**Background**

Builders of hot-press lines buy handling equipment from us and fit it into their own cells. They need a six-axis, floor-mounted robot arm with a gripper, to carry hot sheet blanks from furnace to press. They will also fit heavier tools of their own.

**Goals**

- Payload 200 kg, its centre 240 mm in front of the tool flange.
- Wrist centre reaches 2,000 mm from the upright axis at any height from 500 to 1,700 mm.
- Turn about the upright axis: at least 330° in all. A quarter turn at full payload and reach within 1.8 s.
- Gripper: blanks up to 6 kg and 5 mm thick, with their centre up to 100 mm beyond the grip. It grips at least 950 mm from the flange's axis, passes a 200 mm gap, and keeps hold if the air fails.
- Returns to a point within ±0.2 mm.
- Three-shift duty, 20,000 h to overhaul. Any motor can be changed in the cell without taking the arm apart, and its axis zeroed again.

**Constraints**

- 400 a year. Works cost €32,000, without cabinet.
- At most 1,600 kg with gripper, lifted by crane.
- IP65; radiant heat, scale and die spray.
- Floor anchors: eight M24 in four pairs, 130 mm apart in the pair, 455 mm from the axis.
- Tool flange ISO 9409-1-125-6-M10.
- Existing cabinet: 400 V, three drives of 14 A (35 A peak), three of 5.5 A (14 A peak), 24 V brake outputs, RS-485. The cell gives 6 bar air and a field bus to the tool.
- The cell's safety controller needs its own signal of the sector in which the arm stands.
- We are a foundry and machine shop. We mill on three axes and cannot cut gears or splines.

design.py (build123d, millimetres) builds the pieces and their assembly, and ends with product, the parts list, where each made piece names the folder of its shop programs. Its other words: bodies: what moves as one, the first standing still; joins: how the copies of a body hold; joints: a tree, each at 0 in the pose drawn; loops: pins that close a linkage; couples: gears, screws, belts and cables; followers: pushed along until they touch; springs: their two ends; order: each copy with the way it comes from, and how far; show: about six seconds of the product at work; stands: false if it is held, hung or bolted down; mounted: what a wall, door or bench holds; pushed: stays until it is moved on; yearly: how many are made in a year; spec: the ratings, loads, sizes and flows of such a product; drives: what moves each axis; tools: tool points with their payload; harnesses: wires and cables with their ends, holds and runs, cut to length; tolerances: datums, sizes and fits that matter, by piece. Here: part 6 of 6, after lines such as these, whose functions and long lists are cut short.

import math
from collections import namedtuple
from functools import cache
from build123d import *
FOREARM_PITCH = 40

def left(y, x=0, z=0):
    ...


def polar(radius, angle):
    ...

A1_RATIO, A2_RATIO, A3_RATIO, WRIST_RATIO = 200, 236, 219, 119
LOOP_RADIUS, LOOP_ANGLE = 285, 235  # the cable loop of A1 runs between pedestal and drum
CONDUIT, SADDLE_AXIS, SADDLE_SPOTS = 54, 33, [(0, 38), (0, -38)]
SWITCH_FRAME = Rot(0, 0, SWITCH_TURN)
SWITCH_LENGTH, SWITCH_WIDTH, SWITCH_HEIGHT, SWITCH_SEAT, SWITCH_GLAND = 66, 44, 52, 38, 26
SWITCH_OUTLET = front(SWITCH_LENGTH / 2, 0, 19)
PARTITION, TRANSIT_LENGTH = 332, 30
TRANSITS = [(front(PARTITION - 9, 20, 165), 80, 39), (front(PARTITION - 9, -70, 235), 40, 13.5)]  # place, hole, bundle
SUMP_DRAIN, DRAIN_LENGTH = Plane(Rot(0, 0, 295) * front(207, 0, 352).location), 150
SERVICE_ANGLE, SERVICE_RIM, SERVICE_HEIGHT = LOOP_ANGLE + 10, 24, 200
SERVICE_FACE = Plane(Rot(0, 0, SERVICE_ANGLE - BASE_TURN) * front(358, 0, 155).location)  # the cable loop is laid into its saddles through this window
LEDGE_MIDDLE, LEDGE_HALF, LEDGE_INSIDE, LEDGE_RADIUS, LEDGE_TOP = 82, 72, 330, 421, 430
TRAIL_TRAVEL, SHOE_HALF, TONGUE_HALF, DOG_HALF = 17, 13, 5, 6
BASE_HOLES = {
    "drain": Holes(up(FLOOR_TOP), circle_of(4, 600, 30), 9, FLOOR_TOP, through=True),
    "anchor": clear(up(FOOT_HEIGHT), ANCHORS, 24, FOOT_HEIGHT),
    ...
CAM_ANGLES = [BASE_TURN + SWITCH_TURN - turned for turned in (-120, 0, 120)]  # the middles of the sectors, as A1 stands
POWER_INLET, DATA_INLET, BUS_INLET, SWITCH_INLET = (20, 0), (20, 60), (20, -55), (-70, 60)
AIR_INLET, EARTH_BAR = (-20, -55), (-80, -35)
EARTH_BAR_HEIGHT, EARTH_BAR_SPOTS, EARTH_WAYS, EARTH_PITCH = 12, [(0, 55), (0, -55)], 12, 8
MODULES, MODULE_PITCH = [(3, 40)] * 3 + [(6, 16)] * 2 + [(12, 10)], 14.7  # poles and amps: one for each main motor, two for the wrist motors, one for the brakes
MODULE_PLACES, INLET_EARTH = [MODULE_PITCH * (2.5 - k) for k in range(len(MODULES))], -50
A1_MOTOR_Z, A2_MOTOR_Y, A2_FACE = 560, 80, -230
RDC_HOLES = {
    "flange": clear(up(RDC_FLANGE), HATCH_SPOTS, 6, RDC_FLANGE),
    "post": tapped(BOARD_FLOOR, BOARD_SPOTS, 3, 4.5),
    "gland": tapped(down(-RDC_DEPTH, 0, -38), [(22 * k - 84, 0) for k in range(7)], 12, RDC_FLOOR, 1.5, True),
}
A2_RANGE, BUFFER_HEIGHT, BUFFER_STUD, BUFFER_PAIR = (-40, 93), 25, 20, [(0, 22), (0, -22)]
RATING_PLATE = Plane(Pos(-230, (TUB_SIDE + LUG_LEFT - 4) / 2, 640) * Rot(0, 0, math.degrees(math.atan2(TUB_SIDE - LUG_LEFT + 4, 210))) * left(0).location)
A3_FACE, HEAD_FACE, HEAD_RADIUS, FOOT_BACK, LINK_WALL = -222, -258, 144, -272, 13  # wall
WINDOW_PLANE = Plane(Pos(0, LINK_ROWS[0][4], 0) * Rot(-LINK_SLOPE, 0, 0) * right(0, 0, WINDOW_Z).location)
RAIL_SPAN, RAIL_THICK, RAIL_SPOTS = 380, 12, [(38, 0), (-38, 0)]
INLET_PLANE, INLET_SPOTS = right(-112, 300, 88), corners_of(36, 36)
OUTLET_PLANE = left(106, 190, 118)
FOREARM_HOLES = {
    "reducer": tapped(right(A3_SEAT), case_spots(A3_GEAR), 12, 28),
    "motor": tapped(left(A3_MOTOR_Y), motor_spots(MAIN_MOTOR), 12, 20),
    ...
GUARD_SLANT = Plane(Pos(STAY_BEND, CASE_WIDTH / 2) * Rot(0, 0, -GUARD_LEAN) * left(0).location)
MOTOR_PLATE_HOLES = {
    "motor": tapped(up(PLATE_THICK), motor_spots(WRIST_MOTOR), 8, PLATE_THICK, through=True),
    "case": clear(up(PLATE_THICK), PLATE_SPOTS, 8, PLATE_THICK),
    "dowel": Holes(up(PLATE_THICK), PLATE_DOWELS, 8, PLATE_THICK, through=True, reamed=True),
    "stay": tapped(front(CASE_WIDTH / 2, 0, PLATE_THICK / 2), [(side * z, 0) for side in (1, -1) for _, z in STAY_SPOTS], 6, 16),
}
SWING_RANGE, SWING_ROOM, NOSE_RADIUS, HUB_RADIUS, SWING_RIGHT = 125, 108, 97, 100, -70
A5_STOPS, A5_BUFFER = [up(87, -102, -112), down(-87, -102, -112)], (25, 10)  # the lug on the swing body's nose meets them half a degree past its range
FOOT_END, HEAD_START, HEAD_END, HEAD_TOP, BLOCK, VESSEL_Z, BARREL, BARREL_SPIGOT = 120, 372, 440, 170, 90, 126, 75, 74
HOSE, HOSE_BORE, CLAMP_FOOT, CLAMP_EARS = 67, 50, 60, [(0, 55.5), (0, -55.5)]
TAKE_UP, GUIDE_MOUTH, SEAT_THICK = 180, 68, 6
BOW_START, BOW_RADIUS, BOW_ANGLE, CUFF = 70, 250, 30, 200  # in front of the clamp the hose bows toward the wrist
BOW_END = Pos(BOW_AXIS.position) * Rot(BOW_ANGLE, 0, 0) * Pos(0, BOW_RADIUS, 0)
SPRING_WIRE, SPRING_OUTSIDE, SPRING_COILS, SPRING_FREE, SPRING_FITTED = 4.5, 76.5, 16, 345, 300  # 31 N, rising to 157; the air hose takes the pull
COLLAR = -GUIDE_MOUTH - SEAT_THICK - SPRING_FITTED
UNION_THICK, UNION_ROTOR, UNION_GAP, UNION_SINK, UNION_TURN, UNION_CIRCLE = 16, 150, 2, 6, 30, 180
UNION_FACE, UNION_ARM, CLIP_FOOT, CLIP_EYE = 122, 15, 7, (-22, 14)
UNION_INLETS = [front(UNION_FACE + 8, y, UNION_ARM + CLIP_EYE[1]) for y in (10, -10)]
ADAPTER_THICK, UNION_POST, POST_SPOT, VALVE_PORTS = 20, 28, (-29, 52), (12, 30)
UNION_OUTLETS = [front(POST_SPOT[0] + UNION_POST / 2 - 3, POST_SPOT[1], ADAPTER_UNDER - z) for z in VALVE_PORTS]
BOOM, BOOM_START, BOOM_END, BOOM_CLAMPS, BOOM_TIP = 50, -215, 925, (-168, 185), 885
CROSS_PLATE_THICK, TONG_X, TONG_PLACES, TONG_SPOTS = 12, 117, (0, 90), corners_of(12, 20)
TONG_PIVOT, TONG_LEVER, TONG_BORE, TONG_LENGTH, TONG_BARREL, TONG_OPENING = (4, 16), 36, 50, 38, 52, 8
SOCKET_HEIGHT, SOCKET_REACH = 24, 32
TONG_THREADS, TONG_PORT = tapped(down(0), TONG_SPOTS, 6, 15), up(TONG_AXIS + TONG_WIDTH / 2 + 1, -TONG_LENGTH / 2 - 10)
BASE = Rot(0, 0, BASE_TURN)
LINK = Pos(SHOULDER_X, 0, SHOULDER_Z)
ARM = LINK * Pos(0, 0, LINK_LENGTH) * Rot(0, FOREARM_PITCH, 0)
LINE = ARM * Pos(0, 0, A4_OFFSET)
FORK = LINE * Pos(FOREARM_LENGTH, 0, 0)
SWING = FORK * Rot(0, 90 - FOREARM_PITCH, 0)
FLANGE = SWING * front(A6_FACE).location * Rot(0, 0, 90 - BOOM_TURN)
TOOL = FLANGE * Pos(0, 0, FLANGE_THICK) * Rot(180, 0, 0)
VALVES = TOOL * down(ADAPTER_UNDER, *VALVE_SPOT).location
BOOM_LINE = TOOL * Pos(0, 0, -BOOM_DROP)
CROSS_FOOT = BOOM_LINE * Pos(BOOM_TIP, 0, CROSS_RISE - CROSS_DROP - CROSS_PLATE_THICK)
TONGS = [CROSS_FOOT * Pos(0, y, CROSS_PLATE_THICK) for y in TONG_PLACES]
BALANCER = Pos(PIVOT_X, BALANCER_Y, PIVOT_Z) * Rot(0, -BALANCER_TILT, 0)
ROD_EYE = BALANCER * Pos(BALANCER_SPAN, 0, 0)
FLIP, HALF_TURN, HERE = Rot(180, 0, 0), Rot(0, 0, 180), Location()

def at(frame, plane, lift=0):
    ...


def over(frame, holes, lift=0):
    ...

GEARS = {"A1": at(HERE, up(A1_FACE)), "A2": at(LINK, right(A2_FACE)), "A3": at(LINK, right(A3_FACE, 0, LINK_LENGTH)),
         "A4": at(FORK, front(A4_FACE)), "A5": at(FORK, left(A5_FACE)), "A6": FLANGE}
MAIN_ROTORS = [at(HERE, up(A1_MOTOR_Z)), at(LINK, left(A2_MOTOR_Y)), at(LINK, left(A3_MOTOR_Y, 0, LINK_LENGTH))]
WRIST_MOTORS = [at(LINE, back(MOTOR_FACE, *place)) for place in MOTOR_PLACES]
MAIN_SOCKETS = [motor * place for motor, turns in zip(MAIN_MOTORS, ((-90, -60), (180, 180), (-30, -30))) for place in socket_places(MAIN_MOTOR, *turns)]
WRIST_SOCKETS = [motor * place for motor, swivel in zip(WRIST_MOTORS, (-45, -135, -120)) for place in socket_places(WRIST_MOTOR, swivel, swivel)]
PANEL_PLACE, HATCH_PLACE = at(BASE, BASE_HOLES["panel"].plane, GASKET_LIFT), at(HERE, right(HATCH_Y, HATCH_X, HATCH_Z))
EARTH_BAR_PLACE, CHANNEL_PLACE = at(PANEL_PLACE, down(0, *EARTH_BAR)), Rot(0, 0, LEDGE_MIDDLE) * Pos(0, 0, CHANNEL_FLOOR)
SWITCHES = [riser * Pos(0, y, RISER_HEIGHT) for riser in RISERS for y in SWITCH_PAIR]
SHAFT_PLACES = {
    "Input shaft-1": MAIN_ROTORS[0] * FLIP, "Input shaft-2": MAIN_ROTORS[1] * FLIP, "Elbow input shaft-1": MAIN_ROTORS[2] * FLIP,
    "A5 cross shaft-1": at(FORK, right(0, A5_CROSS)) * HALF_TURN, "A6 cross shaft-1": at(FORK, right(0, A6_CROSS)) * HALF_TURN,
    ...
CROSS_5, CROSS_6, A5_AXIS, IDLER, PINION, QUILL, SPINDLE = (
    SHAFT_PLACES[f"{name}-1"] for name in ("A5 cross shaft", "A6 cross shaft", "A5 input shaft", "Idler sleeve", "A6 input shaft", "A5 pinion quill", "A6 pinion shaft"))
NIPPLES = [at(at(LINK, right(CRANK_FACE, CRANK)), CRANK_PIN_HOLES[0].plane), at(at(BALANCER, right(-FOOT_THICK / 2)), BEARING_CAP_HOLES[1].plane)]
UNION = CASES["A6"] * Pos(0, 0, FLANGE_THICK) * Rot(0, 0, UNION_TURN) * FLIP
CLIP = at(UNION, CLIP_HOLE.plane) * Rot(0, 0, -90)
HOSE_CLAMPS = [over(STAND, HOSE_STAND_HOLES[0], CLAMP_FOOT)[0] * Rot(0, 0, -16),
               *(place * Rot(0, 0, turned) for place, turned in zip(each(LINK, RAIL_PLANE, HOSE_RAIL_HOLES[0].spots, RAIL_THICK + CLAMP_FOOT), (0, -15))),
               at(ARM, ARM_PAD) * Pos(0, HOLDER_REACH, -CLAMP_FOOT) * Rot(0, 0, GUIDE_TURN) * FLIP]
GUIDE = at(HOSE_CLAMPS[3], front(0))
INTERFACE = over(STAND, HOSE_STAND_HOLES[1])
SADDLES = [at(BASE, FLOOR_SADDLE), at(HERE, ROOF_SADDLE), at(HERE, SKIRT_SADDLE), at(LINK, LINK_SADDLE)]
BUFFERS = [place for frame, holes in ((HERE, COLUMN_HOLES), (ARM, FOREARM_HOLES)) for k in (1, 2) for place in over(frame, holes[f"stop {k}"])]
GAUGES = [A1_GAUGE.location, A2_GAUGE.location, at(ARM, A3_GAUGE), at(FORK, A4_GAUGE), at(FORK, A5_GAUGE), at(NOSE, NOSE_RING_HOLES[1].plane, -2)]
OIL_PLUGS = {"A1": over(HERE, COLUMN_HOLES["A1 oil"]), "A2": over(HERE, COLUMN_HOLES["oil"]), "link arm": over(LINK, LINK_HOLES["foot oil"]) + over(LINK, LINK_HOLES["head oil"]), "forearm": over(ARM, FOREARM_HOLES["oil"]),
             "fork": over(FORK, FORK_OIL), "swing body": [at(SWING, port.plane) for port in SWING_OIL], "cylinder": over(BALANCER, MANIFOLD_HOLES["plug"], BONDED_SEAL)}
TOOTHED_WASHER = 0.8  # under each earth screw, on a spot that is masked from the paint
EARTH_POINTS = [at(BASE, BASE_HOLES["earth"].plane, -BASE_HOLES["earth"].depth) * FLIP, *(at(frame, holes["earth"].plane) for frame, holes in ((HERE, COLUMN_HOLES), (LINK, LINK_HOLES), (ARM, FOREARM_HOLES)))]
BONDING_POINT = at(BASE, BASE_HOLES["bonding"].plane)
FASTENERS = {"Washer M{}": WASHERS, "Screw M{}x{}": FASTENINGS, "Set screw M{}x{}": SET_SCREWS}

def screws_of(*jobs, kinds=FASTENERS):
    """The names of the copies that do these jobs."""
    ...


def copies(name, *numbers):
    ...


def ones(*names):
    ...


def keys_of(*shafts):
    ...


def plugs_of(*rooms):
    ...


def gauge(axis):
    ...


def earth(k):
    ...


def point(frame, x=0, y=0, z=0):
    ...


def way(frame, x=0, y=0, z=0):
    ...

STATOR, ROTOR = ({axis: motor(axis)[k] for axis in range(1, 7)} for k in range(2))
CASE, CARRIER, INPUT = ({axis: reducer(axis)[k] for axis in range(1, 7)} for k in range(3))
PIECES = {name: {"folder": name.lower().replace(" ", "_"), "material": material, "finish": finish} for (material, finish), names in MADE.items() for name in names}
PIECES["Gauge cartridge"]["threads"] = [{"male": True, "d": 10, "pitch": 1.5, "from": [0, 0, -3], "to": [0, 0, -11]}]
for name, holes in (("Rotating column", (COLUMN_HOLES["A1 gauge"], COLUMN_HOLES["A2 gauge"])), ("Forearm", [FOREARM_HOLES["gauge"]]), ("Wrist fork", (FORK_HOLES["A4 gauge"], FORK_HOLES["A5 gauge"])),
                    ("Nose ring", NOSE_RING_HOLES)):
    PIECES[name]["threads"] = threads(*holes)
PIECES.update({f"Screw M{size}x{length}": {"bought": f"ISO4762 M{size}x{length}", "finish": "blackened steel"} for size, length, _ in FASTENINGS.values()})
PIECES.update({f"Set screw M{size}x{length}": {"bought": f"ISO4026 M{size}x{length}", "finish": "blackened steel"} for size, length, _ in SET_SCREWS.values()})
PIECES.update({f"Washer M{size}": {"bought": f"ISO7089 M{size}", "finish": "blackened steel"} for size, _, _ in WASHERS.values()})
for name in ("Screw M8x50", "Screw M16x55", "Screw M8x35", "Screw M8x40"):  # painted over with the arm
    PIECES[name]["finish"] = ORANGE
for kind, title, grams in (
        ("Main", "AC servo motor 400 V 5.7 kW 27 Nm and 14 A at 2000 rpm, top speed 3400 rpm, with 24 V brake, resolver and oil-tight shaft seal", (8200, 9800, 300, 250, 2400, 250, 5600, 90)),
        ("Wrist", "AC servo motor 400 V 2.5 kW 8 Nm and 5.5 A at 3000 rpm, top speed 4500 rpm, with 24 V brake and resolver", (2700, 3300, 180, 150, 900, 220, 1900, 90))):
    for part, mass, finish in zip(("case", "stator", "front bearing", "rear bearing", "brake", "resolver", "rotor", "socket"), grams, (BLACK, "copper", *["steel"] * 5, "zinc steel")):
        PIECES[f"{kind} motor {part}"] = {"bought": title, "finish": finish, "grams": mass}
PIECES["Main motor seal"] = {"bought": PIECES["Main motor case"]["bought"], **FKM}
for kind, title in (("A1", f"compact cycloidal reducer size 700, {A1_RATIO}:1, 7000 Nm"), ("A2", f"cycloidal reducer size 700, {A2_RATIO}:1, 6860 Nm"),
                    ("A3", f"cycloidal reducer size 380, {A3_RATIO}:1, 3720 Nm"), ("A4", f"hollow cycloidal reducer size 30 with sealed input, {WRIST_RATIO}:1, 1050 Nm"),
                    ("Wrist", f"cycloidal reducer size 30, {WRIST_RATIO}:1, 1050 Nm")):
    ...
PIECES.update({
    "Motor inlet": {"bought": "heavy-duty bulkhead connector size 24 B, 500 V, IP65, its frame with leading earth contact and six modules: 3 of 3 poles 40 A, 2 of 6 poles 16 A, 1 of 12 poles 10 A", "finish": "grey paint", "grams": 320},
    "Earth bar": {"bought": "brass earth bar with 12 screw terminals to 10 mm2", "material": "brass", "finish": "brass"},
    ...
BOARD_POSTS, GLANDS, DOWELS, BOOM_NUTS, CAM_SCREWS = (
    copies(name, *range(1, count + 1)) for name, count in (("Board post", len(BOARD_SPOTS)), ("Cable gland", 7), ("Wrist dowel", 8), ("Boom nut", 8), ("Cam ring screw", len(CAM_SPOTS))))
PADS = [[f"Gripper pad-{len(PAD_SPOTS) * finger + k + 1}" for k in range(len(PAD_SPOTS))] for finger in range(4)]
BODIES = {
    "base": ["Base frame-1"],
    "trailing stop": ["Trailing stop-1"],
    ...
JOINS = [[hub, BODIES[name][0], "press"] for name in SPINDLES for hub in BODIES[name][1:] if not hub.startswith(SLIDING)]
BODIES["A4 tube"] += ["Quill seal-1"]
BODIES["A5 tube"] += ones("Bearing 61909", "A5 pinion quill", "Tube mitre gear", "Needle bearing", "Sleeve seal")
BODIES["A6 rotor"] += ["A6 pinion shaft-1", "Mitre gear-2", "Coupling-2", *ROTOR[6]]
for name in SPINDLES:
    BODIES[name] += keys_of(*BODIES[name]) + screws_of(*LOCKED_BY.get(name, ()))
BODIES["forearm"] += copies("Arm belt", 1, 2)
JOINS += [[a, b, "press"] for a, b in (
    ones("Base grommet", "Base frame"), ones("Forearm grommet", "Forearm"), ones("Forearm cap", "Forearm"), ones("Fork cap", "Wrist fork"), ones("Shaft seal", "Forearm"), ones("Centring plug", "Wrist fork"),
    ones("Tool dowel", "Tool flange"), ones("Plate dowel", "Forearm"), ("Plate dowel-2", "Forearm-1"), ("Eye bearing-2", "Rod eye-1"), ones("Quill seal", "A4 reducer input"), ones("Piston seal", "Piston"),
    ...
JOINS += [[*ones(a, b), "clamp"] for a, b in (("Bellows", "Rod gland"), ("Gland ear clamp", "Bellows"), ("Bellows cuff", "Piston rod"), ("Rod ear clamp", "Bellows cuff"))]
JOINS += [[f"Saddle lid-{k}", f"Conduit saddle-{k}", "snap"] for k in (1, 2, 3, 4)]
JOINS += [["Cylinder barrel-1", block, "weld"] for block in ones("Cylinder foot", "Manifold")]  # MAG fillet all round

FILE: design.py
JOINS += [[nut, "Motor guard-1", "crimp"] for nut in copies("Rivet nut", 1, 2, 3, 4)] + [[cam, "Cam ring-1", "clamp"] for cam in copies("Trip cam", 1, 2, 3)]
JOINS += [[f"Boom clamp-{k}", "Boom-1", "clamp"] for k in (1, 2)] + [[f"Cross clamp-{k}", "Cross tube-1", "clamp"] for k in (1, 2, 3)] + [["Tip clamp-1", tube, "clamp"] for tube in ones("Boom", "Cross tube")]
JOINS += [["Window cover-1", "Link arm-1", "snap"], ["Rating plate-1", "Rotating column-1", "glue"], ["Hose collar-1", "End hose-1", "snap"]]


def hinge(name, on, moves, frame, axis, limits=None):
    return {"name": name, "type": "hinge", "on": on, "moves": moves, "at": point(frame), "axis": way(frame, *axis), **({"range": limits} if limits else {})}

X, Y, Z, REAR, RIGHT, BELOW = (1, 0, 0), (0, 1, 0), (0, 0, 1), (-1, 0, 0), (0, -1, 0), (0, 0, -1)
A3_DRAWN, A5_DRAWN = 90 + FOREARM_PITCH, 90 - FOREARM_PITCH
JOINTS = [
    hinge("A1", "base", "column", GEARS["A1"], Z, [-185, 185]),
    hinge("A2", "column", "link arm", LINK * Pos(0, A2_FACE, 0), Y, list(A2_RANGE)),  # -130 to +3 on the controller
    hinge("A3", "link arm", "forearm", ARM * Pos(0, A3_FACE, 0), Y, [-119 - A3_DRAWN, 155 - A3_DRAWN]),
    hinge("A4", "forearm", "fork", GEARS["A4"], Z, [-350, 350]),
    hinge("A5", "fork", "swing body", FORK, Y, [-SWING_RANGE - A5_DRAWN, SWING_RANGE - A5_DRAWN]),
    hinge("A6", "swing body", "flange", FLANGE, Z, [-350, 350]),
    *(hinge(name, "flange", name, tong * Pos(TONG_X + TONG_PIVOT[0], 0, TONG_PIVOT[1]), RIGHT, [0, TONG_OPENING]) for name, tong in zip(("right tong", "left tong"), TONGS)),
    hinge("trailing stop", "base", "trailing stop", Pos(0, 0, LEDGE_TOP), Z, [-TRAIL_TRAVEL, TRAIL_TRAVEL]),
    hinge("balancer pivot", "column", "cylinder", BALANCER, Y),
    {"name": "balancer stroke", "type": "slide", "on": "cylinder", "moves": "piston rod", "at": point(BALANCER, HEAD_END), "axis": way(BALANCER, *X), "range": [-2, 195]},
    {"name": "hose take-up", "type": "slide", "on": "forearm", "moves": "hose end", "at": point(GUIDE), "axis": way(GUIDE, *Z), "range": [0, TAKE_UP]},
    hinge("A1 rotor", "column", "A1 rotor", MAIN_ROTORS[0], Z),
    hinge("A2 rotor", "column", "A2 rotor", MAIN_ROTORS[1], Z),
    hinge("A3 rotor", "forearm", "A3 rotor", MAIN_ROTORS[2], Z),
    hinge("A4 tube", "forearm", "A4 tube", LINE, X),
    hinge("A4 rotor", "forearm", "A4 rotor", WRIST_MOTORS[0], BELOW),
    hinge("A5 input", "fork", "A5 input", FORK, Y),
    hinge("A5 cross shaft", "fork", "A5 cross shaft", CROSS_5, BELOW),
    hinge("A5 tube", "fork", "A5 tube", GEARS["A4"], Z),
    hinge("A5 rotor", "forearm", "A5 rotor", WRIST_MOTORS[1], BELOW),
    hinge("A6 input", "swing body", "A6 input", SWING, X),
    hinge("A6 idler", "swing body", "A6 idler", FORK, Y),
    hinge("A6 cross shaft", "fork", "A6 cross shaft", CROSS_6, BELOW),
    hinge("A6 rotor", "fork", "A6 rotor", GEARS["A4"], Z),
]
COUPLES = [
    *({"follows": follower, "drive": f"A{axis}", "ratio": ratio, "between": [INPUT[axis][0], (CASE if axis == 5 else CARRIER)[axis][-1 if axis < 4 else 0]], "unit": True}
      for axis, follower, ratio in ((1, "A1 rotor", A1_RATIO), (2, "A2 rotor", A2_RATIO), (3, "A3 rotor", -A3_RATIO), (4, "A4 tube", -WRIST_RATIO), (5, "A5 input", WRIST_RATIO + 1), (6, "A6 input", -WRIST_RATIO))),
    {"follows": "A4 rotor", "drive": "A4 tube", "between": ["Motor pulley-1", "A4 pulley-1"], "belt": "Arm belt-1"},
    {"follows": "A5 cross shaft", "drive": "A5 input", "between": ["Wrist pulley-1", "Wrist pulley-2"], "belt": "A5 belt-1"},
    {"follows": "A5 tube", "drive": "A5 cross shaft", "ratio": -1, "between": ["Tube mitre gear-1", "Mitre gear-1"]},
    {"follows": "A5 rotor", "drive": "A5 tube", "between": ["Motor pulley-2", "A5 pulley-1"], "belt": "Arm belt-2"},
    {"follows": "A6 idler", "drive": "A6 input", "ratio": 1, "between": ["Tube mitre gear-2", "Mitre gear-4"]},
    {"follows": "A6 cross shaft", "drive": "A6 idler", "between": ["Wrist pulley-3", "Idler pulley-1"], "belt": "A6 belt-1"},
    {"follows": "A6 rotor", "drive": "A6 cross shaft", "ratio": -1, "between": ["Mitre gear-2", "Mitre gear-3"]},
]
# Rated: the motor's torque through the ratio at 80 %, or the reducer's rating if that is less, up to the motor's rated speed; above it the motor's power holds. Peak: two and a half times as much.
# With the link arm level, the counterbalance (160 bar rising to 195, on the ring between 63 and 32) adds about 6.5 kN m to the drive of A2.
# The motor of A6 turns with A5 as well as with A4
DRIVES = [{"joint": f"A{axis}", "by": [STATOR[axis][1], ROTOR[axis][0]], "rated": rated, "peak": 2.5 * rated, "speed": speed, "brake": True, **({"with": "A4"} if axis > 4 else {})}
          for axis, rated, speed in ((1, 4300, 86), (2, 5100, 84), (3, 3720, 84), (4, 1050, 100), (5, 1050, 110), (6, 760, 184))]
DRIVES += [{"joint": name, "by": [f"Tong cylinder-{k}", f"Tong jaw-{k}"], "rated": 30, "peak": 36, "speed": 60} for k, name in ((1, "right tong"), (2, "left tong"))]


def put(names, frame=None, side=Z, travel=100):
    return {"put": [names] if isinstance(names, str) else list(names), **({"from": way(frame, *side), "travel": travel} if frame else {})}


def put_round(name, frame, *moves):
    return {"put": [name], "path": [point(Location((0, 0, 0), frame.orientation), *move) for move in moves]}


def fasten(*jobs, sunk=0):
    """A step for each job's washers and screws, and for each direction that they come from."""
    order = []
    for job, kind in ((job, kind) for job in jobs for kind, table in FASTENERS.items() if job in table):
        size, length, places = FASTENERS[kind][job]
        ways = [tuple(round(v, 4) for v in way(place, *Z)) for place in places]
        order += [put([name for name, w in zip(screws_of(job, kinds=[kind]), ways) if w == heading], places[ways.index(heading)], Z, length + sunk + 2) for heading in dict.fromkeys(ways)]
    return order


def group(name, steps_aside, frame, side, travel, **swing):
    return [{"group": name, "steps": steps_aside}, {**put(f"@{name}", frame, side, travel), **swing}]


def keyed(shaft, which=slice(None)):
    return put(keys_of(shaft)[which], SHAFT_PLACES[shaft], X, 6)


def whole_reducer(axis):
    """The input gear of a main reducer comes loose with it, and goes in on the motor."""
    return CASE[axis] + CARRIER[axis] + INPUT[axis] * (axis > 3)


def gauged(axis):
    cartridge, feeler = gauge(axis)
    return group(f"A{axis} gauge", [put(cartridge), put(feeler, GAUGES[axis - 1], Z, 40)], GAUGES[axis - 1], Z, 15)


def fitted(names, places, travel=20):
    return [put(name, place, Z, travel) for name, place in zip(names, places)]


def plugged(*rooms):
    return [step for room in rooms for step in fitted(plugs_of(room), OIL_PLUGS[room])]


def wrist_belt(axis, pulley):
    """The belt goes on slack, the pulley with the outer flange into it, and the roller last."""
    k = axis - 4
    return [put(f"A{axis} belt-1", FORK, RIGHT, 70), put(f"Wrist pulley-{pulley}", FORK, RIGHT, 50),
            *group(f"A{axis} roller", [put(f"Roller pin-{k}"), put(f"Belt roller-{k}", FORK, RIGHT, 30)], FORK, RIGHT, 60), *fasten(f"A{axis} roller")]


def main_motor(axis, shaft):
    place = MAIN_ROTORS[axis - 1]
    aside = [put(shaft), keyed(shaft), put(INPUT[axis], place, BELOW, 50), put(STATOR[axis] + ROTOR[axis], place, Z, 50), *fasten(f"A{axis} shaft")]
    return [put(f"Motor O-ring-{axis}", place), *group(f"A{axis} motor", aside, place, Z, 260), *fasten(f"A{axis} motor")]


def cross_shaft(axis, place, gear, outer_bearing):
    shaft, k = f"A{axis} cross shaft-1", axis - 4
    aside = [put(shaft), put(f"Bearing 6004-{k}", place, BELOW, 40), put(f"Cross shaft seal-{k}", place, Z, 70), put(outer_bearing, place, Z, 60), put(f"Shim ring-{k}", place, BELOW, 30), keyed(shaft)]
    return [put(f"Mitre gear-{gear}", FORK, X, 200), *group(f"A{axis} cross shaft", aside, place, Z, 140)]


def clamp_nuts(k, place):
    return [put_round(f"Clamp nut-{2 * k - 1 + i}", place, (0, 0, -14), (0, 60 * side, 0)) for i, side in enumerate((-1, 1))]


PINIONS = [
    put("Pinion cage-1"),
    *group("A5 pinion", [put("A5 pinion quill-1"), put("Bearing 3207-1", FORK, REAR), put("Needle bearing-1", FORK, REAR, 20), put("Sleeve seal-1", FORK, REAR, 10), keyed("A5 pinion quill-1"),
                         put("Tube mitre gear-1", FORK, X, 30)], FORK, REAR, 60),
    *group("A6 pinion", [put("A6 pinion shaft-1"), put("Bearing 61904-1", FORK, REAR, 200)], FORK, X, 200), keyed("A6 pinion shaft-1"), put("Coupling-2", FORK, REAR, 30),
]
SWING_UNIT = [
    put("Swing body-1"), put("Mitre gear-4", SWING, Y, 120),
    *group("A6 input", [put("A6 input shaft-1"), put("Bearing 6004-3", SWING, REAR, 50), put("Shim ring-3", SWING, REAR, 30), keyed("A6 input shaft-1")], SWING, X, 150),
    put(whole_reducer(5), SWING, Y, 50), *fasten("A5 case"), put(whole_reducer(6), SWING, X, 50), put("Nose ring-1", SWING, X, 30), *fasten("A6 case"), put("Tool flange-1", SWING, X, 30), *fasten("flange"),
    *plugged("swing body"), *gauged(6),
]
FORK_UNIT = [  # built and shimmed on the bench
    put("Wrist fork-1"), *cross_shaft(5, CROSS_5, 1, "Bearing 3004-1"), *group("pinions", PINIONS, FORK, REAR, 140), put("Mitre gear-2", FORK, X, 120), *cross_shaft(6, CROSS_6, 3, "Sealed bearing 6004-1"),
    put("Bearing keeper-1", FORK, RIGHT, 60), *fasten("keeper"), put(DOWELS[:4], FORK, REAR, 30), put(copies("Cover dowel", 1, 2), FORK, RIGHT, 20),
]
# The A4 reducer is screwed to the arm first, with all its case screws in the open; the fork is then screwed to its output through the crotch.
# The wrist belts are tensioned with a setting bridge on the cover's dowels, which holds the A5 input shaft where the cover's bearing will.
WRIST = [
    *group("A4 reducer", [put(whole_reducer(4)), put("Quill seal-1", FORK, X, 20)], FORK, X, 70), put("Neck ring-1", FORK, X, 45), *fasten("A4 case"),
    *group("fork", FORK_UNIT, FORK, X, 170), *fasten("A4 output"),
    *(put(name, FORK, (5, 0, 6), 300) for name in ones("Crotch gasket", "Crotch cover")), *fasten("crotch"),
    *group("swing body", SWING_UNIT, FORK, X, 260), put("Centring plug-1", FORK, Y, 50), put(DOWELS[4:], FORK, Y, 50), *fasten("A5 output", sunk=10),
    *group("A5 input", [put("A5 input shaft-1"), keyed("A5 input shaft-1", slice(1))], FORK, RIGHT, 230), put("Bearing 61820-1", FORK, RIGHT, 80),
    *group("trunnion", [put("Trunnion-1"), put("Bearing 61906-1", FORK, Y, 20), put("Trunnion seal-1", FORK, RIGHT, 20), put("Bearing 61906-2", FORK, RIGHT, 20), put("Idler sleeve-1", FORK, Y), keyed("Idler sleeve-1"),
                        put("Tube mitre gear-2", FORK, Y, 30), put("Sleeve seal-2", FORK, Y, 10), put("Idler pulley-1", FORK, RIGHT, 30)], FORK, RIGHT, 150), *fasten("trunnion"),
    *wrist_belt(6, 3), keyed("A5 input shaft-1", slice(1, 2)), put("Wrist pulley-2", FORK, RIGHT, 40), *wrist_belt(5, 1), put("Shim ring-4", FORK, RIGHT, 20),
    put("Belt cover gasket-1", FORK, RIGHT, 50), *group("belt cover", [put("Belt cover-1"), put("Sealed bearing 6004-2", FORK, Y, 50)], FORK, RIGHT, 50), *fasten("belt cover", sunk=25),
    put("Fork cap-1", FORK, Y, 20), *plugged("fork"), *fitted(copies("Wrist buffer", 1, 2), [at(FORK, plane) for plane in A5_STOPS]), *gauged(4), *gauged(5),
]
ORDER = [
    put("Base frame-1"), put("Drain tube-1", at(BASE, SUMP_DRAIN), Z, 200), put("Base grommet-1", BASE * SWITCH_FRAME, X, 20), put([*copies("A1 buffer", 1, 2), "Trailing stop-1"], HERE, Z, 140),
    put("Stop keeper-1", HERE), *fasten("stop keeper"), put(ones("Cable transit", "Switch transit"), BASE, X, 200),
    *(put_round(name, BASE, (0, 40, 0), (120, 0, 0)) for name in ones("Earth washer", "Earth screw")), *fitted(ones("Bonding washer", "Bonding screw"), [BONDING_POINT] * 2),
    put(whole_reducer(1), HERE, Z, 150), *fasten("A1 case"), put("Conduit saddle-1", HERE), *fasten("floor saddle"),
    *group("column", [put("Rotating column-1"), put("Cam ring-1", HERE, BELOW), put("Conduit saddle-2", HERE, BELOW), put(CAM_SCREWS, HERE, Z, 35), *fasten("roof saddle"), put("Rating plate-1", RATING_PLATE.location, Z, 20)], HERE, Z, 150), *fasten("A1 output"),
    *(put(f"Trip cam-{k}", Rot(0, 0, angle), X, 20) for k, angle in enumerate(CAM_ANGLES, 1)), *plugged("A1", "A2"), put(copies("Eye bolt", 1, 2, 3), HERE, Z, 40), *gauged(1), *gauged(2),
    *fitted(copies("Stop buffer", 1, 2, 3, 4), BUFFERS, 25), put("Conduit saddle-3", HERE), *fasten("skirt saddle"),
    *group("resolver box", [put("Resolver box-1"), put(GLANDS, HERE, Y, 10), put(BOARD_POSTS, HERE, RIGHT, 80), put("Resolver board-1", HERE, RIGHT, 80), *fasten("board")], HERE, RIGHT, 110),
    *group("link arm", [put("Link arm-1"), *plugged("link arm"), put(whole_reducer(2), HERE, Y), *fasten("A2 output"), put("Conduit saddle-4", HERE, RIGHT, 160), *fasten("link saddle")], HERE, RIGHT, 150),
    *fasten("A2 case"), *main_motor(1, "Input shaft-1"), *main_motor(2, "Input shaft-2"),
    *group("forearm", [put("Forearm-1"), put("Shaft seal-1", ARM, RIGHT), put(whole_reducer(3), ARM, RIGHT), *fasten("A3 case"), put("Conduit flange-1", ARM, RIGHT, 40), *fasten("inlet"),
                       *fitted(copies("Stop buffer", 5, 6), BUFFERS[4:], 25), *gauged(3), *plugged("forearm"), put(ones("Forearm grommet", "Forearm cap"), ARM, Y, 20)], HERE, Y, 120),
    *fasten("A3 large", "A3 small"), *main_motor(3, "Elbow input shaft-1"), put("Wrist housing-1", LINE, X, 30), *fasten("wrist housing"),
    *group("A4 tube", [put("A4 tube-1"), put("Bearing 61910-1", LINE, REAR, 50), keyed("A4 tube-1"), put("A4 pulley-1", LINE, REAR, 40)], LINE, REAR, 850), put("Arm belt-1", LINE, REAR, 50),
    *group("inner shafts", [put("A5 tube-1"), put("A6 shaft-1", LINE, REAR, 700), keyed("A6 shaft-1"), put("Coupling-1", LINE, REAR, 40), put("Bearing 61806-1", LINE, REAR, 120), keyed("A5 tube-1"),
                            put("Tube coupling-1", LINE, X), put("A5 pulley-1", LINE, REAR, 110), put("Bearing 61909-1", LINE, REAR, 20)], LINE, REAR, 900), put("Arm belt-2", LINE, REAR, 50),
    *WRIST,
    put(copies("Plate dowel", 1, 2), LINE, REAR, 20), *group("motor plate", [put("Motor plate-1"), put(copies("Motor slide", 1, 2), LINE, X, 20), *fasten("belt draw")], LINE, REAR, 30), *fasten("motor plate"),
    *(step for axis in (4, 5) for step in group(f"A{axis} motor", [put(STATOR[axis] + ROTOR[axis]), put(f"Motor pulley-{axis - 3}", LINE, X, 50)], LINE, REAR, 80)),
    put(STATOR[6] + ROTOR[6], LINE, REAR, 60), *fasten("A4 motor", "A5 motor", "A6 motor"),
    *(put(copies(name, 1, 2), LINE, Y, 20) for name in ("Belt lid gasket", "Belt lid")), *fasten("belt lid"),
    put("Pivot pin-1", HERE, RIGHT, 70), put("Pin washer-1", HERE, Y, 20), *fasten("pivot draw"),
    *group("counterbalance", [
        put("Cylinder barrel-1"), put("Cylinder foot-1", BALANCER, REAR, 20), put("Manifold-1", BALANCER, X, 20),
        *group("piston", [put("Piston rod-1"), put("Rod stud-2", BALANCER, REAR, 40), put("Piston-1", BALANCER, REAR, 30), put("Piston seal-1", BALANCER, REAR, 40),
                          put("Piston guide strip-1", BALANCER, REAR, 20), put("Piston guide strip-2", BALANCER, X, 20)], BALANCER, X, 360),
        *group("gland", [put("Rod gland-1"), put(ones("Rod seal", "Back-up ring"), BALANCER, REAR, 30), put(ones("Gland O-ring", "Rod guide strip"), BALANCER, REAR, 30), put("Rod guide strip-2", BALANCER, X, 30),
                         put("Rod wiper-1", BALANCER, X, 10)], BALANCER, X, 160), *fasten("gland"),
        *group("bellows", [put(ones("Bellows", "Bellows cuff")), put("Gland ear clamp-1", BALANCER, REAR, 10), put("Rod ear clamp-1", BALANCER, X, 10)], BALANCER, X, 120),
        put("Rod stud-1", BALANCER, X, 40), put("Rod eye-1", BALANCER, X, 30), put(copies("Eye bearing", 1, 2), BALANCER, RIGHT, 70),
        put(ones("Inner eye seal", "Pivot seal"), BALANCER, Y, 20), put("Outer eye seal-1", BALANCER, RIGHT, 20), put("Eye spacer-1", BALANCER, Y, 20), put("Eye spacer-2", BALANCER, RIGHT, 20),
        put(copies("Bonded seal M12", 1, 2, 3, 4), BALANCER, RIGHT, 10), put([*ones("Breather", "Pressure gauge", "Relief valve"), *copies("Fill valve", 1, 2)], BALANCER, RIGHT, 20),
        put("Bonded seal M18-1", BALANCER, Z, 10), *plugged("cylinder"), put("Bonded seal M22-1", BALANCER, REAR, 10), put("Accumulator-1", BALANCER, REAR, 20),
        put("Accumulator strap-1", BALANCER, Y, 130), *fasten("strap")], HERE, RIGHT, 120, turn={"at": point(BALANCER), "axis": Y, "angle": 12}),
    put("Crank pin-1", HERE, RIGHT, 130), *fasten("crank pin"), put("Pin washer-2", HERE, RIGHT, 50), *fasten("pivot end"), put("Bearing cap-1", HERE, RIGHT, 50), *fasten("bearing cap"),
    *fitted(copies("Grease nipple", 1, 2), NIPPLES),
    *group("switches", [put("Switch shelf-1"), put(copies("Switch riser", 1, 2), HERE), *fasten("riser"),
                        *(put([f"Position switch-{k}", f"Switch gland-{k}"], HERE) for k in range(1, 5)), *fasten("switch")], BASE * SWITCH_FRAME, X, 100), *fasten("shelf"),
    put(ones("Upper guard stay", "Lower guard stay"), LINE, Y, 20), *fasten("stay"),
    *group("guard", [put("Motor guard-1"), put(copies("Rivet nut", 1, 2, 3, 4), at(LINE, GUARD_SLANT), Z, 20)], LINE, REAR, 300), *fasten("guard"),
    put("Hose stand-1", HERE, RIGHT), put("Hose rail-1", HERE, RIGHT), put("Hose holder-1", ARM, Z), *fasten("stand", "rail", "holder"), put(ones("Bus feed-through", "Air union"), HERE, RIGHT, 40),
    *(step for k, place in enumerate(HOSE_CLAMPS, 1) for step in (put(f"Hose clamp saddle-{k}", place), *fasten(f"hose clamp foot {k}"))),
    *group("hose end", [put("End hose-1"), put("Spring seat-1", GUIDE, BELOW, 340), put("Return spring-1", GUIDE, BELOW, 340), put("Hose collar-1", GUIDE, BELOW, 150)], HOSE_CLAMPS[3], Z, 70),
    *(step for k in (2, 3, 4) for step in fitted(earth(k), [EARTH_POINTS[k - 1]] * 2, 150 if k == 3 else 20)),
    put("Tool dowel-1", TOOL, BELOW, 20), put(ones("Rotary union stator", "Rotary union rotor"), TOOL, BELOW, 50), *fasten("union", sunk=UNION_SINK), put("Adapter plate-1", TOOL, BELOW, 70), *fasten("adapter"),
    put(copies("Boom clamp", 1, 2), TOOL, BELOW), put("Boom-1", TOOL, X, 460), *fasten("boom"), put(BOOM_NUTS, TOOL, BELOW, 15), put("Tip clamp-1", TOOL, X), *fasten("boom tip"),
    put("Cross tube-1", TOOL, Y), *fasten("cross tube"), *(put(f"Cross clamp-{k}", TOOL, Y) for k in (1, 2, 3)), put("Cross plate-1", TOOL, BELOW), *fasten("cross plate", "tong clamp"),
    *(put([f"Tong {part}-{k}" for part in ("cylinder", "barrel", "jaw")], TOOL) for k in (1, 2)), put(copies("Lower finger", 1, 2), TOOL, BELOW), *fasten("tong"), put(PADS[0] + PADS[1], TOOL, Z, 15),
    *(step for k in (1, 2) for step in group(f"finger {k}", [put(f"Upper finger-{k}"), put(PADS[k + 1], TOOL, BELOW, 15)], TOOL, X, 200)), *fasten("right finger", "left finger"),
    put("Cable clip-1", CLIP, Z, 30), *fasten("clip"), put("Valve block-1", TOOL, BELOW), *fasten("valves"),
    *(put_round(f"Saddle lid-{k}", Rot(0, 0, SERVICE_ANGLE), (0, 0, lift), (200, 0, 0)) for k, lift in ((1, 80), (2, -260))), *fitted(copies("Saddle lid", 3, 4), SADDLES[2:], 45),
    *fitted(ones("Service gasket", "Service cover"), [at(BASE, SERVICE_FACE)] * 2), *fasten("service cover"),
    put("Hatch gasket-1", HERE, RIGHT, 20), put("Board hatch-1", HERE, RIGHT, 20), *fasten("hatch"), put("Hatch vent-1", HERE, RIGHT, 20),
    put_round("Cable hood-1", HERE, (0, 0, 70), (0, -220, 0)), *fasten("hood"),
    put("Panel gasket-1", BASE, X, 20),
    *group("panel", [put("Connector panel-1"), put(["Motor inlet-1", *copies("Signal inlet", 1, 2, 3), "Air inlet-1"], BASE, X, 30), *fasten("power inlet"),
                     put("Earth bar-1", BASE, REAR, 20), *fasten("earth bar")], BASE, X, 40),
    *fasten("panel"), put("Window cover-1", WINDOW_PLANE.location, Z, 30),
    *(step for k, place in enumerate(HOSE_CLAMPS, 1) for step in (put(f"Hose clamp cap-{k}", place), *fasten(f"hose clamp {k}"), *clamp_nuts(k, place))),
    put(copies("Wear ring", 1, 2), HERE, RIGHT),
]

# Rails, all from the controller's cabinet, which also holds the fuses, drivers, brake outputs, stop button and the contactors that it drops:
#   3 x 400 V from one driver an axis, 14 A with 35 A peak (A1 to A3) or 5.5 A with 14 A peak (A4 to A6), and 24 V 1 A for each brake: motor inlet, one cable of six cores a motor
#   24 V 0.3 A and RS-485: data inlet, data cable, resolver board; from there one cable of four twisted pairs to each motor's resolver and thermistor. Their screens end in the box's glands
#   24 V 0.3 A and field bus: bus inlet, feed-through on the hose stand, violet cable in the dress hose, slip ring in the rotary union, valve block; 6 bar from the air inlet along the same way
#   24 V 0.1 A: switch inlet, one cable to each A1 position switch
#   Protective earth: the inlet's leading contact, the earth bar on the panel, and from it a core to each motor's case and a wire each to base frame, column, link arm and forearm;
#   the cell's bonding lead has its own screw on a foot
DATA_NETS = ("+24V", "GND", "RS485A", "RS485B")
BUS_NETS = ("TOOL24V", "TOOL0V", "BUSA", "BUSB")
COLOURS = ("white", "brown", "green", "yellow", "grey", "pink", "blue", "red")  # DIN 47100
AXES = range(1, 7)
EARTHED = ("frame", "column", "link", "forearm")


def resolver_nets(axis):
    return f"EXC{axis}", "GND", f"SINP{axis}", f"SINN{axis}", f"COSP{axis}", f"COSN{axis}", f"TEMP{axis}", "GND"


def end(copy, by, frame, out=Z, **words):
    return {"on": copy, "by": by, "at": point(frame), "out": way(frame, *out), **words}


def hold(frame, along=X, **words):
    return {"at": point(frame), "along": way(frame, *along), **words}


def motor_end(axis, signal):
    k = 2 * (axis - 1) + signal
    return end(STATOR[axis][signal - 2], "M23 12" if signal else "M23 6", (MAIN_SOCKETS + WRIST_SOCKETS)[k] * Pos(SOCKET_REACH, 0, SOCKET_HEIGHT), X, keyed="insert and axis label")


def inlet_end(copy, by, spot, depth, **words):
    return end(copy, by, PANEL_PLACE * Pos(*spot, -depth), BELOW, drawn=copy, keyed="insert", **words)


def signal_cable(kind, start, stop, nets, amps, first=1, **words):
    return {"kind": kind, "from": start, "to": stop, "cores": [[net, str(first + k), str(k + 1), COLOURS[k], amps] for k, net in enumerate(nets)], **words}


def motor_cores(axis):
    """Net, colour, mm2, amps and the contact in the connector box of each core, in the order of the motor's pins."""
    size, amps, module, first = (4, 14, axis, 1) if axis < 4 else (1, 5.5, 4 + axis // 6, 4 if axis == 5 else 1)
    u, v, w = ((f"{phase}{axis}", colour, size, amps, f"module{module}.{first + k}") for k, (phase, colour) in enumerate(zip("UVW", ("black", "brown", "grey"))))
    brake = [(f"BRAKE{axis}{side}", colour, 0.5 if axis < 4 else 1, 1, f"module6.{2 * axis - 1 + k}") for k, (side, colour) in enumerate((("", "white"), ("RET", "blue")))]
    return [u, v, ("PE", "green-yellow", size, 0, f"earth bar.{axis}"), *brake, w]


def motor_cable(axis):
    """One round hybrid cable a motor, for its plug's one gland."""
    cores = [[net, str(6 * axis - 5 + k), str(k + 1), f"{colour} {size} mm2", amps] for k, (net, colour, size, amps, _) in enumerate(motor_cores(axis))]
    kind = {"kind": "4x4+2x0.5 screened hybrid robot cable", "d": 13} if axis < 4 else {"kind": "6x1 screened robot cable"}
    return {**kind, "from": "jackets", "to": f"power{axis}", "cores": cores}


def motor_tails(axis):
    return [[net, f"jackets.{6 * axis - 5 + k}", contact, f"{size} mm2 {colour} flex 600 V", amps] for k, (net, colour, size, amps, contact) in enumerate(motor_cores(axis))]


def earth_end(k, out):
    return end(f"Earth screw-{k}", "ring M6", EARTH_POINTS[k - 1] * Pos(0, 0, TOOTHED_WASHER), out, row=way(EARTH_POINTS[k - 1], *Z))


def switch_cable(k):
    """Three outputs a switch; two switches share each pair of supply pins."""
    cores = [("CAM0V", 13 + k % 2), ("CAM24V", 15 + k % 2), *((f"CAM{k}{track}", 3 * k - 2 + i) for i, track in enumerate("ABC"))]
    return {"kind": "5x0.25 cable grey", "from": "inlet", "to": f"switch{k}", "cores": [[net, str(pin), str(i + 1), COLOURS[i], 0.1] for i, (net, pin) in enumerate(cores)]}


def round_drum(z, *angles):
    return [point(HERE, *polar(LOOP_RADIUS, angle), z) for angle in angles]


def slack_turn(radius, pitch):
    """In front of the cuff the lead lies in one loose turn, which pays out as A4 winds it round the fork"""
    frame = GUIDE * BOW_END * Pos(0, 0, CUFF + 20) * Rot(0, 0, 195)
    return [point(frame, radius - polar(radius, angle)[0], pitch * angle / 360, polar(radius, angle)[1]) for angle in range(60, 360, 60)]


def covered(bore, *via):
    return {"via": list(via), "cover": f"conduit {bore}"}


def tied(*via):
    return {"via": list(via), "cover": "ties"}


LOOP_BORE, CONDUIT_BORE, SLEEVE = 42.5, 40, "sleeve 52"  # over the elbow the cables lie loose in a soft sleeve
TOOL_LINES = [signal_cable("4x0.34 screened robot cable violet", "bus in", "bus out", BUS_NETS, 0.3, d=9), {"kind": "black PU hose 10x7", "d": 10, "from": "air in", "to": "air out"}]
HARNESSES = [
    {"name": "Robot", "after": "Valve block-1",
     "ends": {"jackets": {"by": "strip", **hold(at(BASE, TRANSITS[0][0], 85), Z)},
              **{f"module{k}": inlet_end("Motor inlet-1", f"heavy-duty {poles}", (POWER_INLET[0] + x, 0), 12, amps=amps, fitted_in_place=True) for k, ((poles, amps), x) in enumerate(zip(MODULES, MODULE_PLACES), 1)},
              "inlet earth": end("Motor inlet-1", "ferrule", PANEL_PLACE * Pos(POWER_INLET[0] + INLET_EARTH, 0, -12), BELOW),
              "earth bar": end("Earth bar-1", "ferrule", EARTH_BAR_PLACE * Pos(0, -EARTH_PITCH / 2, EARTH_BAR_HEIGHT), pitch=EARTH_PITCH, row=way(EARTH_BAR_PLACE, *Y)),
              **{f"{name} earth": earth_end(k, out) for k, (name, out) in enumerate(zip(EARTHED, (RIGHT, REAR, Y, X)), 1)},
              "data": inlet_end("Signal inlet-1", "M23 17", DATA_INLET, 10),
              "bus in": inlet_end("Signal inlet-2", "M23 17", BUS_INLET, 10), "air in": end("Air inlet-1", "fitting", PANEL_PLACE * Pos(*AIR_INLET, -12), BELOW),
              **{f"J{k}": {"board": "Resolver board-1", "ref": f"J{k}", "keyed": "axis label", "fitted_in_place": True} for k in range(1, 8)},
              **{f"power{axis}": motor_end(axis, 0) for axis in AXES}, **{f"resolver{axis}": motor_end(axis, 1) for axis in AXES},
              "bus out": end("Bus feed-through-1", "M12 4", INTERFACE[0] * Pos(0, 0, -24), BELOW), "air out": end("Air union-1", "fitting", INTERFACE[1] * Pos(0, 0, -24), BELOW)},
     "holds": {"box": hold(at(BASE, TRANSITS[0][0], TRANSIT_LENGTH / 2), Z, by="Cable transit-1"),
               **{name: hold(place * Pos(0, 0, SADDLE_AXIS), by=f"Conduit saddle-{k}") for k, (name, place) in enumerate(zip(("floor", "roof", "skirt", "link"), SADDLES), 1)},
               "deck": hold(Pos(30, -278, 515), (0.85, 0, 0.5)), "tub": hold(Pos(70, -165, 594), Y), "board": hold(Pos(-175, -45, 672), Y), "shoulder": hold(Pos(105, 185, 665), Y),
               "inlet": hold(at(ARM, INLET_PLANE, 13), Z, by="Conduit flange-1"), "elbow": hold(at(ARM, OUTLET_PLANE, 12), (-0.5, 0, 0.85)), "wrist": hold(ARM * Pos(-110, 130, 118)),
               **{f"gland{k}": hold(place, Z, by=f"Cable gland-{k}") for k, place in enumerate(over(HATCH_PLACE, RDC_HOLES["gland"], 14), 1)}},
     "runs": [["jackets", 70, "box"], *(["jackets", 145, f"module{k}"] for k in range(1, 7)), ["jackets", 150, "inlet earth"], ["jackets", 200, "earth bar"],
              ["data", 225, "box"], ["bus in", 200, "box"], ["air in", 210, "box"], ["jackets", 240, "frame earth"], ["deck", 160, "column earth"], ["link", 110, "link earth"], ["elbow", 100, "forearm earth"],
              tied("box", 680, *round_drum(140, 335), *round_drum(80, 300, 265), "floor"),
              covered(LOOP_BORE, "floor", 1620, *round_drum(60, 200, 165, 132), *round_drum(120, 106), *round_drum(250, 95), *round_drum(380, 106), *round_drum(437, 132, 165, 200), "roof"),
              tied("roof", 230, "deck"), tied("deck", 180, "skirt"), tied("deck", 175, [90, -235, 570], "tub"), tied("tub", 315, [20, -112, 605], [-70, -101, 645], [-140, -92, 668], "board"),
              *(["board", length, f"gland{k}", 160, f"J{k}"] for k, length in enumerate((140, 125, 115, 105, 105, 110, 120), 1)),
              ["board", 375, [-160, 50, 620], [-60, 108, 585], "power1"], ["board", 265, [-140, 70, 660], "resolver1"],
              ["tub", 385, [112, -70, 610], [112, 60, 655], "shoulder"], ["shoulder", 285, [215, 256, 670], "power2"], ["shoulder", 345, [215, 325, 675], "resolver2"],
              covered(CONDUIT_BORE, "skirt", 1000, [335, -335, 640], [405, -330, 830], [410, -300, 1150], "link"),
              {"via": ["link", 950, *(point(LINK, *p) for p in ((0, -285, 720), (5, -325, 835), (60, -395, 910), (160, -410, 925), (250, -345, 900), (286, -240, 878))), "inlet"], "cover": SLEEVE},
              tied("inlet", 285, "elbow"), ["elbow", 165, "power3"], ["elbow", 240, "resolver3"], tied("elbow", 320, point(ARM, 60, 150, 135), "wrist"),
              *(["wrist", length, f"{plug}{axis}"] for axis, lengths in ((4, (150, 225)), (5, (230, 280)), (6, (135, 205))) for plug, length in zip(("power", "resolver"), lengths)),
              ["deck", 235, "bus out"], ["deck", 265, "air out"]],
     "wires": [*(wire for axis in AXES for wire in motor_tails(axis)), ["PE", "inlet earth.1", "earth bar.7", "6 mm2 green-yellow"],
               *(["PE", f"earth bar.{k}", f"{name} earth.1", "4 mm2 green-yellow flex"] for k, name in enumerate(EARTHED, 8))],
     "cables": [*(motor_cable(axis) for axis in AXES), *(signal_cable("8x0.14 screened robot cable", f"J{axis + 1}", f"resolver{axis}", resolver_nets(axis), 0.05) for axis in AXES),
                signal_cable("4x0.25 screened robot cable", "data", "J1", DATA_NETS, 0.3), *TOOL_LINES]},
    {"name": "Dress pack", "after": "Valve block-1",
     "ends": {"bus in": end("Bus feed-through-1", "M12 4", INTERFACE[0] * Pos(0, 0, 20)), "air in": end("Air union-1", "fitting", INTERFACE[1] * Pos(0, 0, 20)),
              "bus out": end("Rotary union stator-1", "M12 4", at(UNION, UNION_INLETS[0])), "air out": end("Rotary union stator-1", "fitting", at(UNION, UNION_INLETS[1]))},
     "holds": {"stand": hold(Pos(-30, -500, 600)), **{f"clamp{k}": hold(place, by=f"Hose clamp saddle-{k}") for k, place in enumerate(HOSE_CLAMPS[:3], 1)},
               "coil": hold(HOSE_CLAMPS[0] * Pos(66, 0, HOSE / 2 + 34), by="tape", on="Hose clamp cap-1", after="Hose clamp cap-1"),  # a cable tie round the clamp
               "collar": hold(GUIDE * Pos(0, 0, COLLAR - 32), Z, by="Hose collar-1"), "cuff": hold(GUIDE * BOW_END * Pos(0, 0, CUFF - 18), Z, by="End hose-1"), "tool": hold(at(CLIP, left(0, *CLIP_EYE)), Z, by="Cable clip-1")},
     "runs": [["bus in", 140, "stand"], ["air in", 160, "stand"], tied("stand", 950, [150, -505, 590], [305, -510, 555], [380, -515, 625], [310, -520, 690], [150, -520, 710], [0, -515, 700], "coil"),
              tied("coil", 490, [-230, -530, 700], [-325, -500, 690], [-305, -445, 755], "clamp1"),
              covered(HOSE_BORE, "clamp1", 1365, *([x, -470, z] for x, z in ((3, 685), (267, 610), (411, 586), (537, 623), (618, 739), (627, 881))), "clamp2"), covered(HOSE_BORE, "clamp2", RAIL_SPAN + 3, "clamp3"),
              covered(HOSE_BORE, "clamp3", 1372, [170, -440, 1645], [245, -360, 1905], [320, -280, 2060], [405, -160, 2225], [485, -30, 2330], "collar"),
              ["collar", 816, point(GUIDE, z=BOW_START), point(GUIDE * BOW_END), "cuff"],
              tied("cuff", 1750, *slack_turn(120, 60), [1000, 480, 1320], [1100, 480, 1150], [1200, 440, 1040], [1350, 320, 1060], "tool"), ["tool", 47, "bus out"], ["tool", 89, "air out"]],
     "cables": TOOL_LINES},
    {"name": "Valve lines",
     "ends": {"bus in": end("Rotary union rotor-1", "lead", at(TOOL, UNION_OUTLETS[0])), "air in": end("Rotary union rotor-1", "fitting", at(TOOL, UNION_OUTLETS[1])),
              **{name: end("Valve block-1", by, VALVES * Pos(-55, 0, z), REAR) for name, by, z in zip(("bus out", "air out"), ("M12 4", "fitting"), VALVE_PORTS)}},
     "runs": [["bus in", 105, "bus out"], ["air in", 145, "air out"]],
     "cables": [signal_cable("4x0.25 screened cable violet", "bus in", "bus out", BUS_NETS, 0.3), TOOL_LINES[1]]},

    {"name": "Position switches", "after": "Valve block-1",
     "ends": {"inlet": inlet_end("Signal inlet-3", "M23 17", SWITCH_INLET, 10, fitted_in_place=True), **{f"switch{k}": end(f"Switch gland-{k}", "lead", at(place, SWITCH_OUTLET, SWITCH_GLAND)) for k, place in enumerate(SWITCHES, 1)}},
     "holds": {"box": hold(at(BASE, TRANSITS[1][0], TRANSIT_LENGTH / 2), Z, by="Switch transit-1"), "drum": hold(over(BASE, BASE_HOLES["switch cable"], 90)[0], Z)},
     "runs": [tied("inlet", 210, "box"), tied("box", 400, point(BASE * SWITCH_FRAME, 270, 70, 245), point(BASE * SWITCH_FRAME, 330, 0, 250), "drum"), *(["drum", 330, f"switch{k}"] for k in range(1, 5))],
     "cables": [switch_cable(k) for k in range(1, 5)]},
    {"name": "Gripper air",
     "ends": {**{f"valve{k}": end("Valve block-1", "fitting", VALVES * Pos(55, 0, z), X) for k, z in enumerate(VALVE_PORTS, 1)},
              **{f"tong{k}": end(f"Tong barrel-{k}", "fitting", at(tong * Pos(TONG_X, 0, 0), TONG_PORT)) for k, tong in enumerate(TONGS, 1)}},
     "holds": {name: hold(BOOM_LINE * Pos(x, BOOM / 2 + 5, 0), by="tape", on="Boom-1") for name, x in (("root", 370), ("tip", 740))},  # stainless ties round the boom
     "runs": [*([f"valve{k}", 155, "root"] for k in (1, 2)), ["root", 371, "tip"],
              *(["tip", 300 + 10 * k, point(CROSS_FOOT, -60, 36, 100), point(CROSS_FOOT, 0, 22 + y / 2, 130), point(CROSS_FOOT, 65, y, 138), f"tong{k}"] for k, y in enumerate(TONG_PLACES, 1))],
     "cables": [{"kind": "black PTFE hose 4x2.5", "d": 4, "from": f"valve{k}", "to": f"tong{k}"} for k in (1, 2)]},
]

# The wrist reducers come with their dowel holes under size; these are reamed through the fork's at assembly
TOLERANCES = {name: {"features": [{"at": point(place, z=-5), "d": holes.d, "position": 0.025} for place in over(HERE, holes)]}
              for name, holes in (("Forearm", FOREARM_HOLES["dowel"]), ("Motor plate", MOTOR_PLATE_HOLES["dowel"]))}

product = {
    "name": "Six-axis press tending robot",
    "yearly": 400,
    "pieces": PIECES,
    "bodies": BODIES,
    "joins": JOINS,
    "joints": JOINTS,
    "loops": [{"between": ["piston rod", "link arm"], "at": point(ROD_EYE), "axis": Y}],
    "couples": COUPLES,
    "followers": [{"joint": "trailing stop", "between": ["Trailing stop-1", "Rotating column-1"], "pushed": True}],
    "springs": [{"copy": "Return spring-1", "from": ["forearm", point(GUIDE, z=COLLAR + SPRING_FITTED)], "to": ["hose end", point(GUIDE, z=COLLAR)]}],
    "drives": DRIVES,
    "tools": [{"on": "Tool flange-1", "at": point(TOOL, z=-240), "payload_kg": 200}],
    "tolerances": TOLERANCES,
    "order": ORDER,
    "harnesses": HARNESSES,
    "show": [
        {"move": {"A1": 105, "A2": 12, "A3": -12, "A6": 20, "right tong": TONG_OPENING, "left tong": TONG_OPENING}, "seconds": 1.6},
        {"move": {"A1": 95, "A2": 34, "A3": -44, "A5": 10, "A6": 10}, "seconds": 0.9},
        {"move": {"right tong": 0, "left tong": 0}, "seconds": 0.3},
        {"move": {"A1": 70, "A2": -10, "A3": -18, "A4": 25, "A5": 28, "A6": 45}, "seconds": 1.2},
        {"move": {"A1": 0, "A2": 0, "A3": 0, "A4": 0, "A5": 0, "A6": 0}, "seconds": 1.3},
        {"move": {"A2": 30, "A3": -40, "A5": 10}, "seconds": 0.9},
        {"move": {"right tong": TONG_OPENING, "left tong": TONG_OPENING}, "seconds": 0.3},
        {"move": {"A2": 0, "A3": 0, "A5": 0}, "seconds": 0.9},
    ],
    "stands": False,
    "mounted": ["Base frame-1"],
    "spec": {"grams": 1277000, "volts": 400, "ip": 65},  # 1257 kg, and an estimated 20 kg of gripper
}
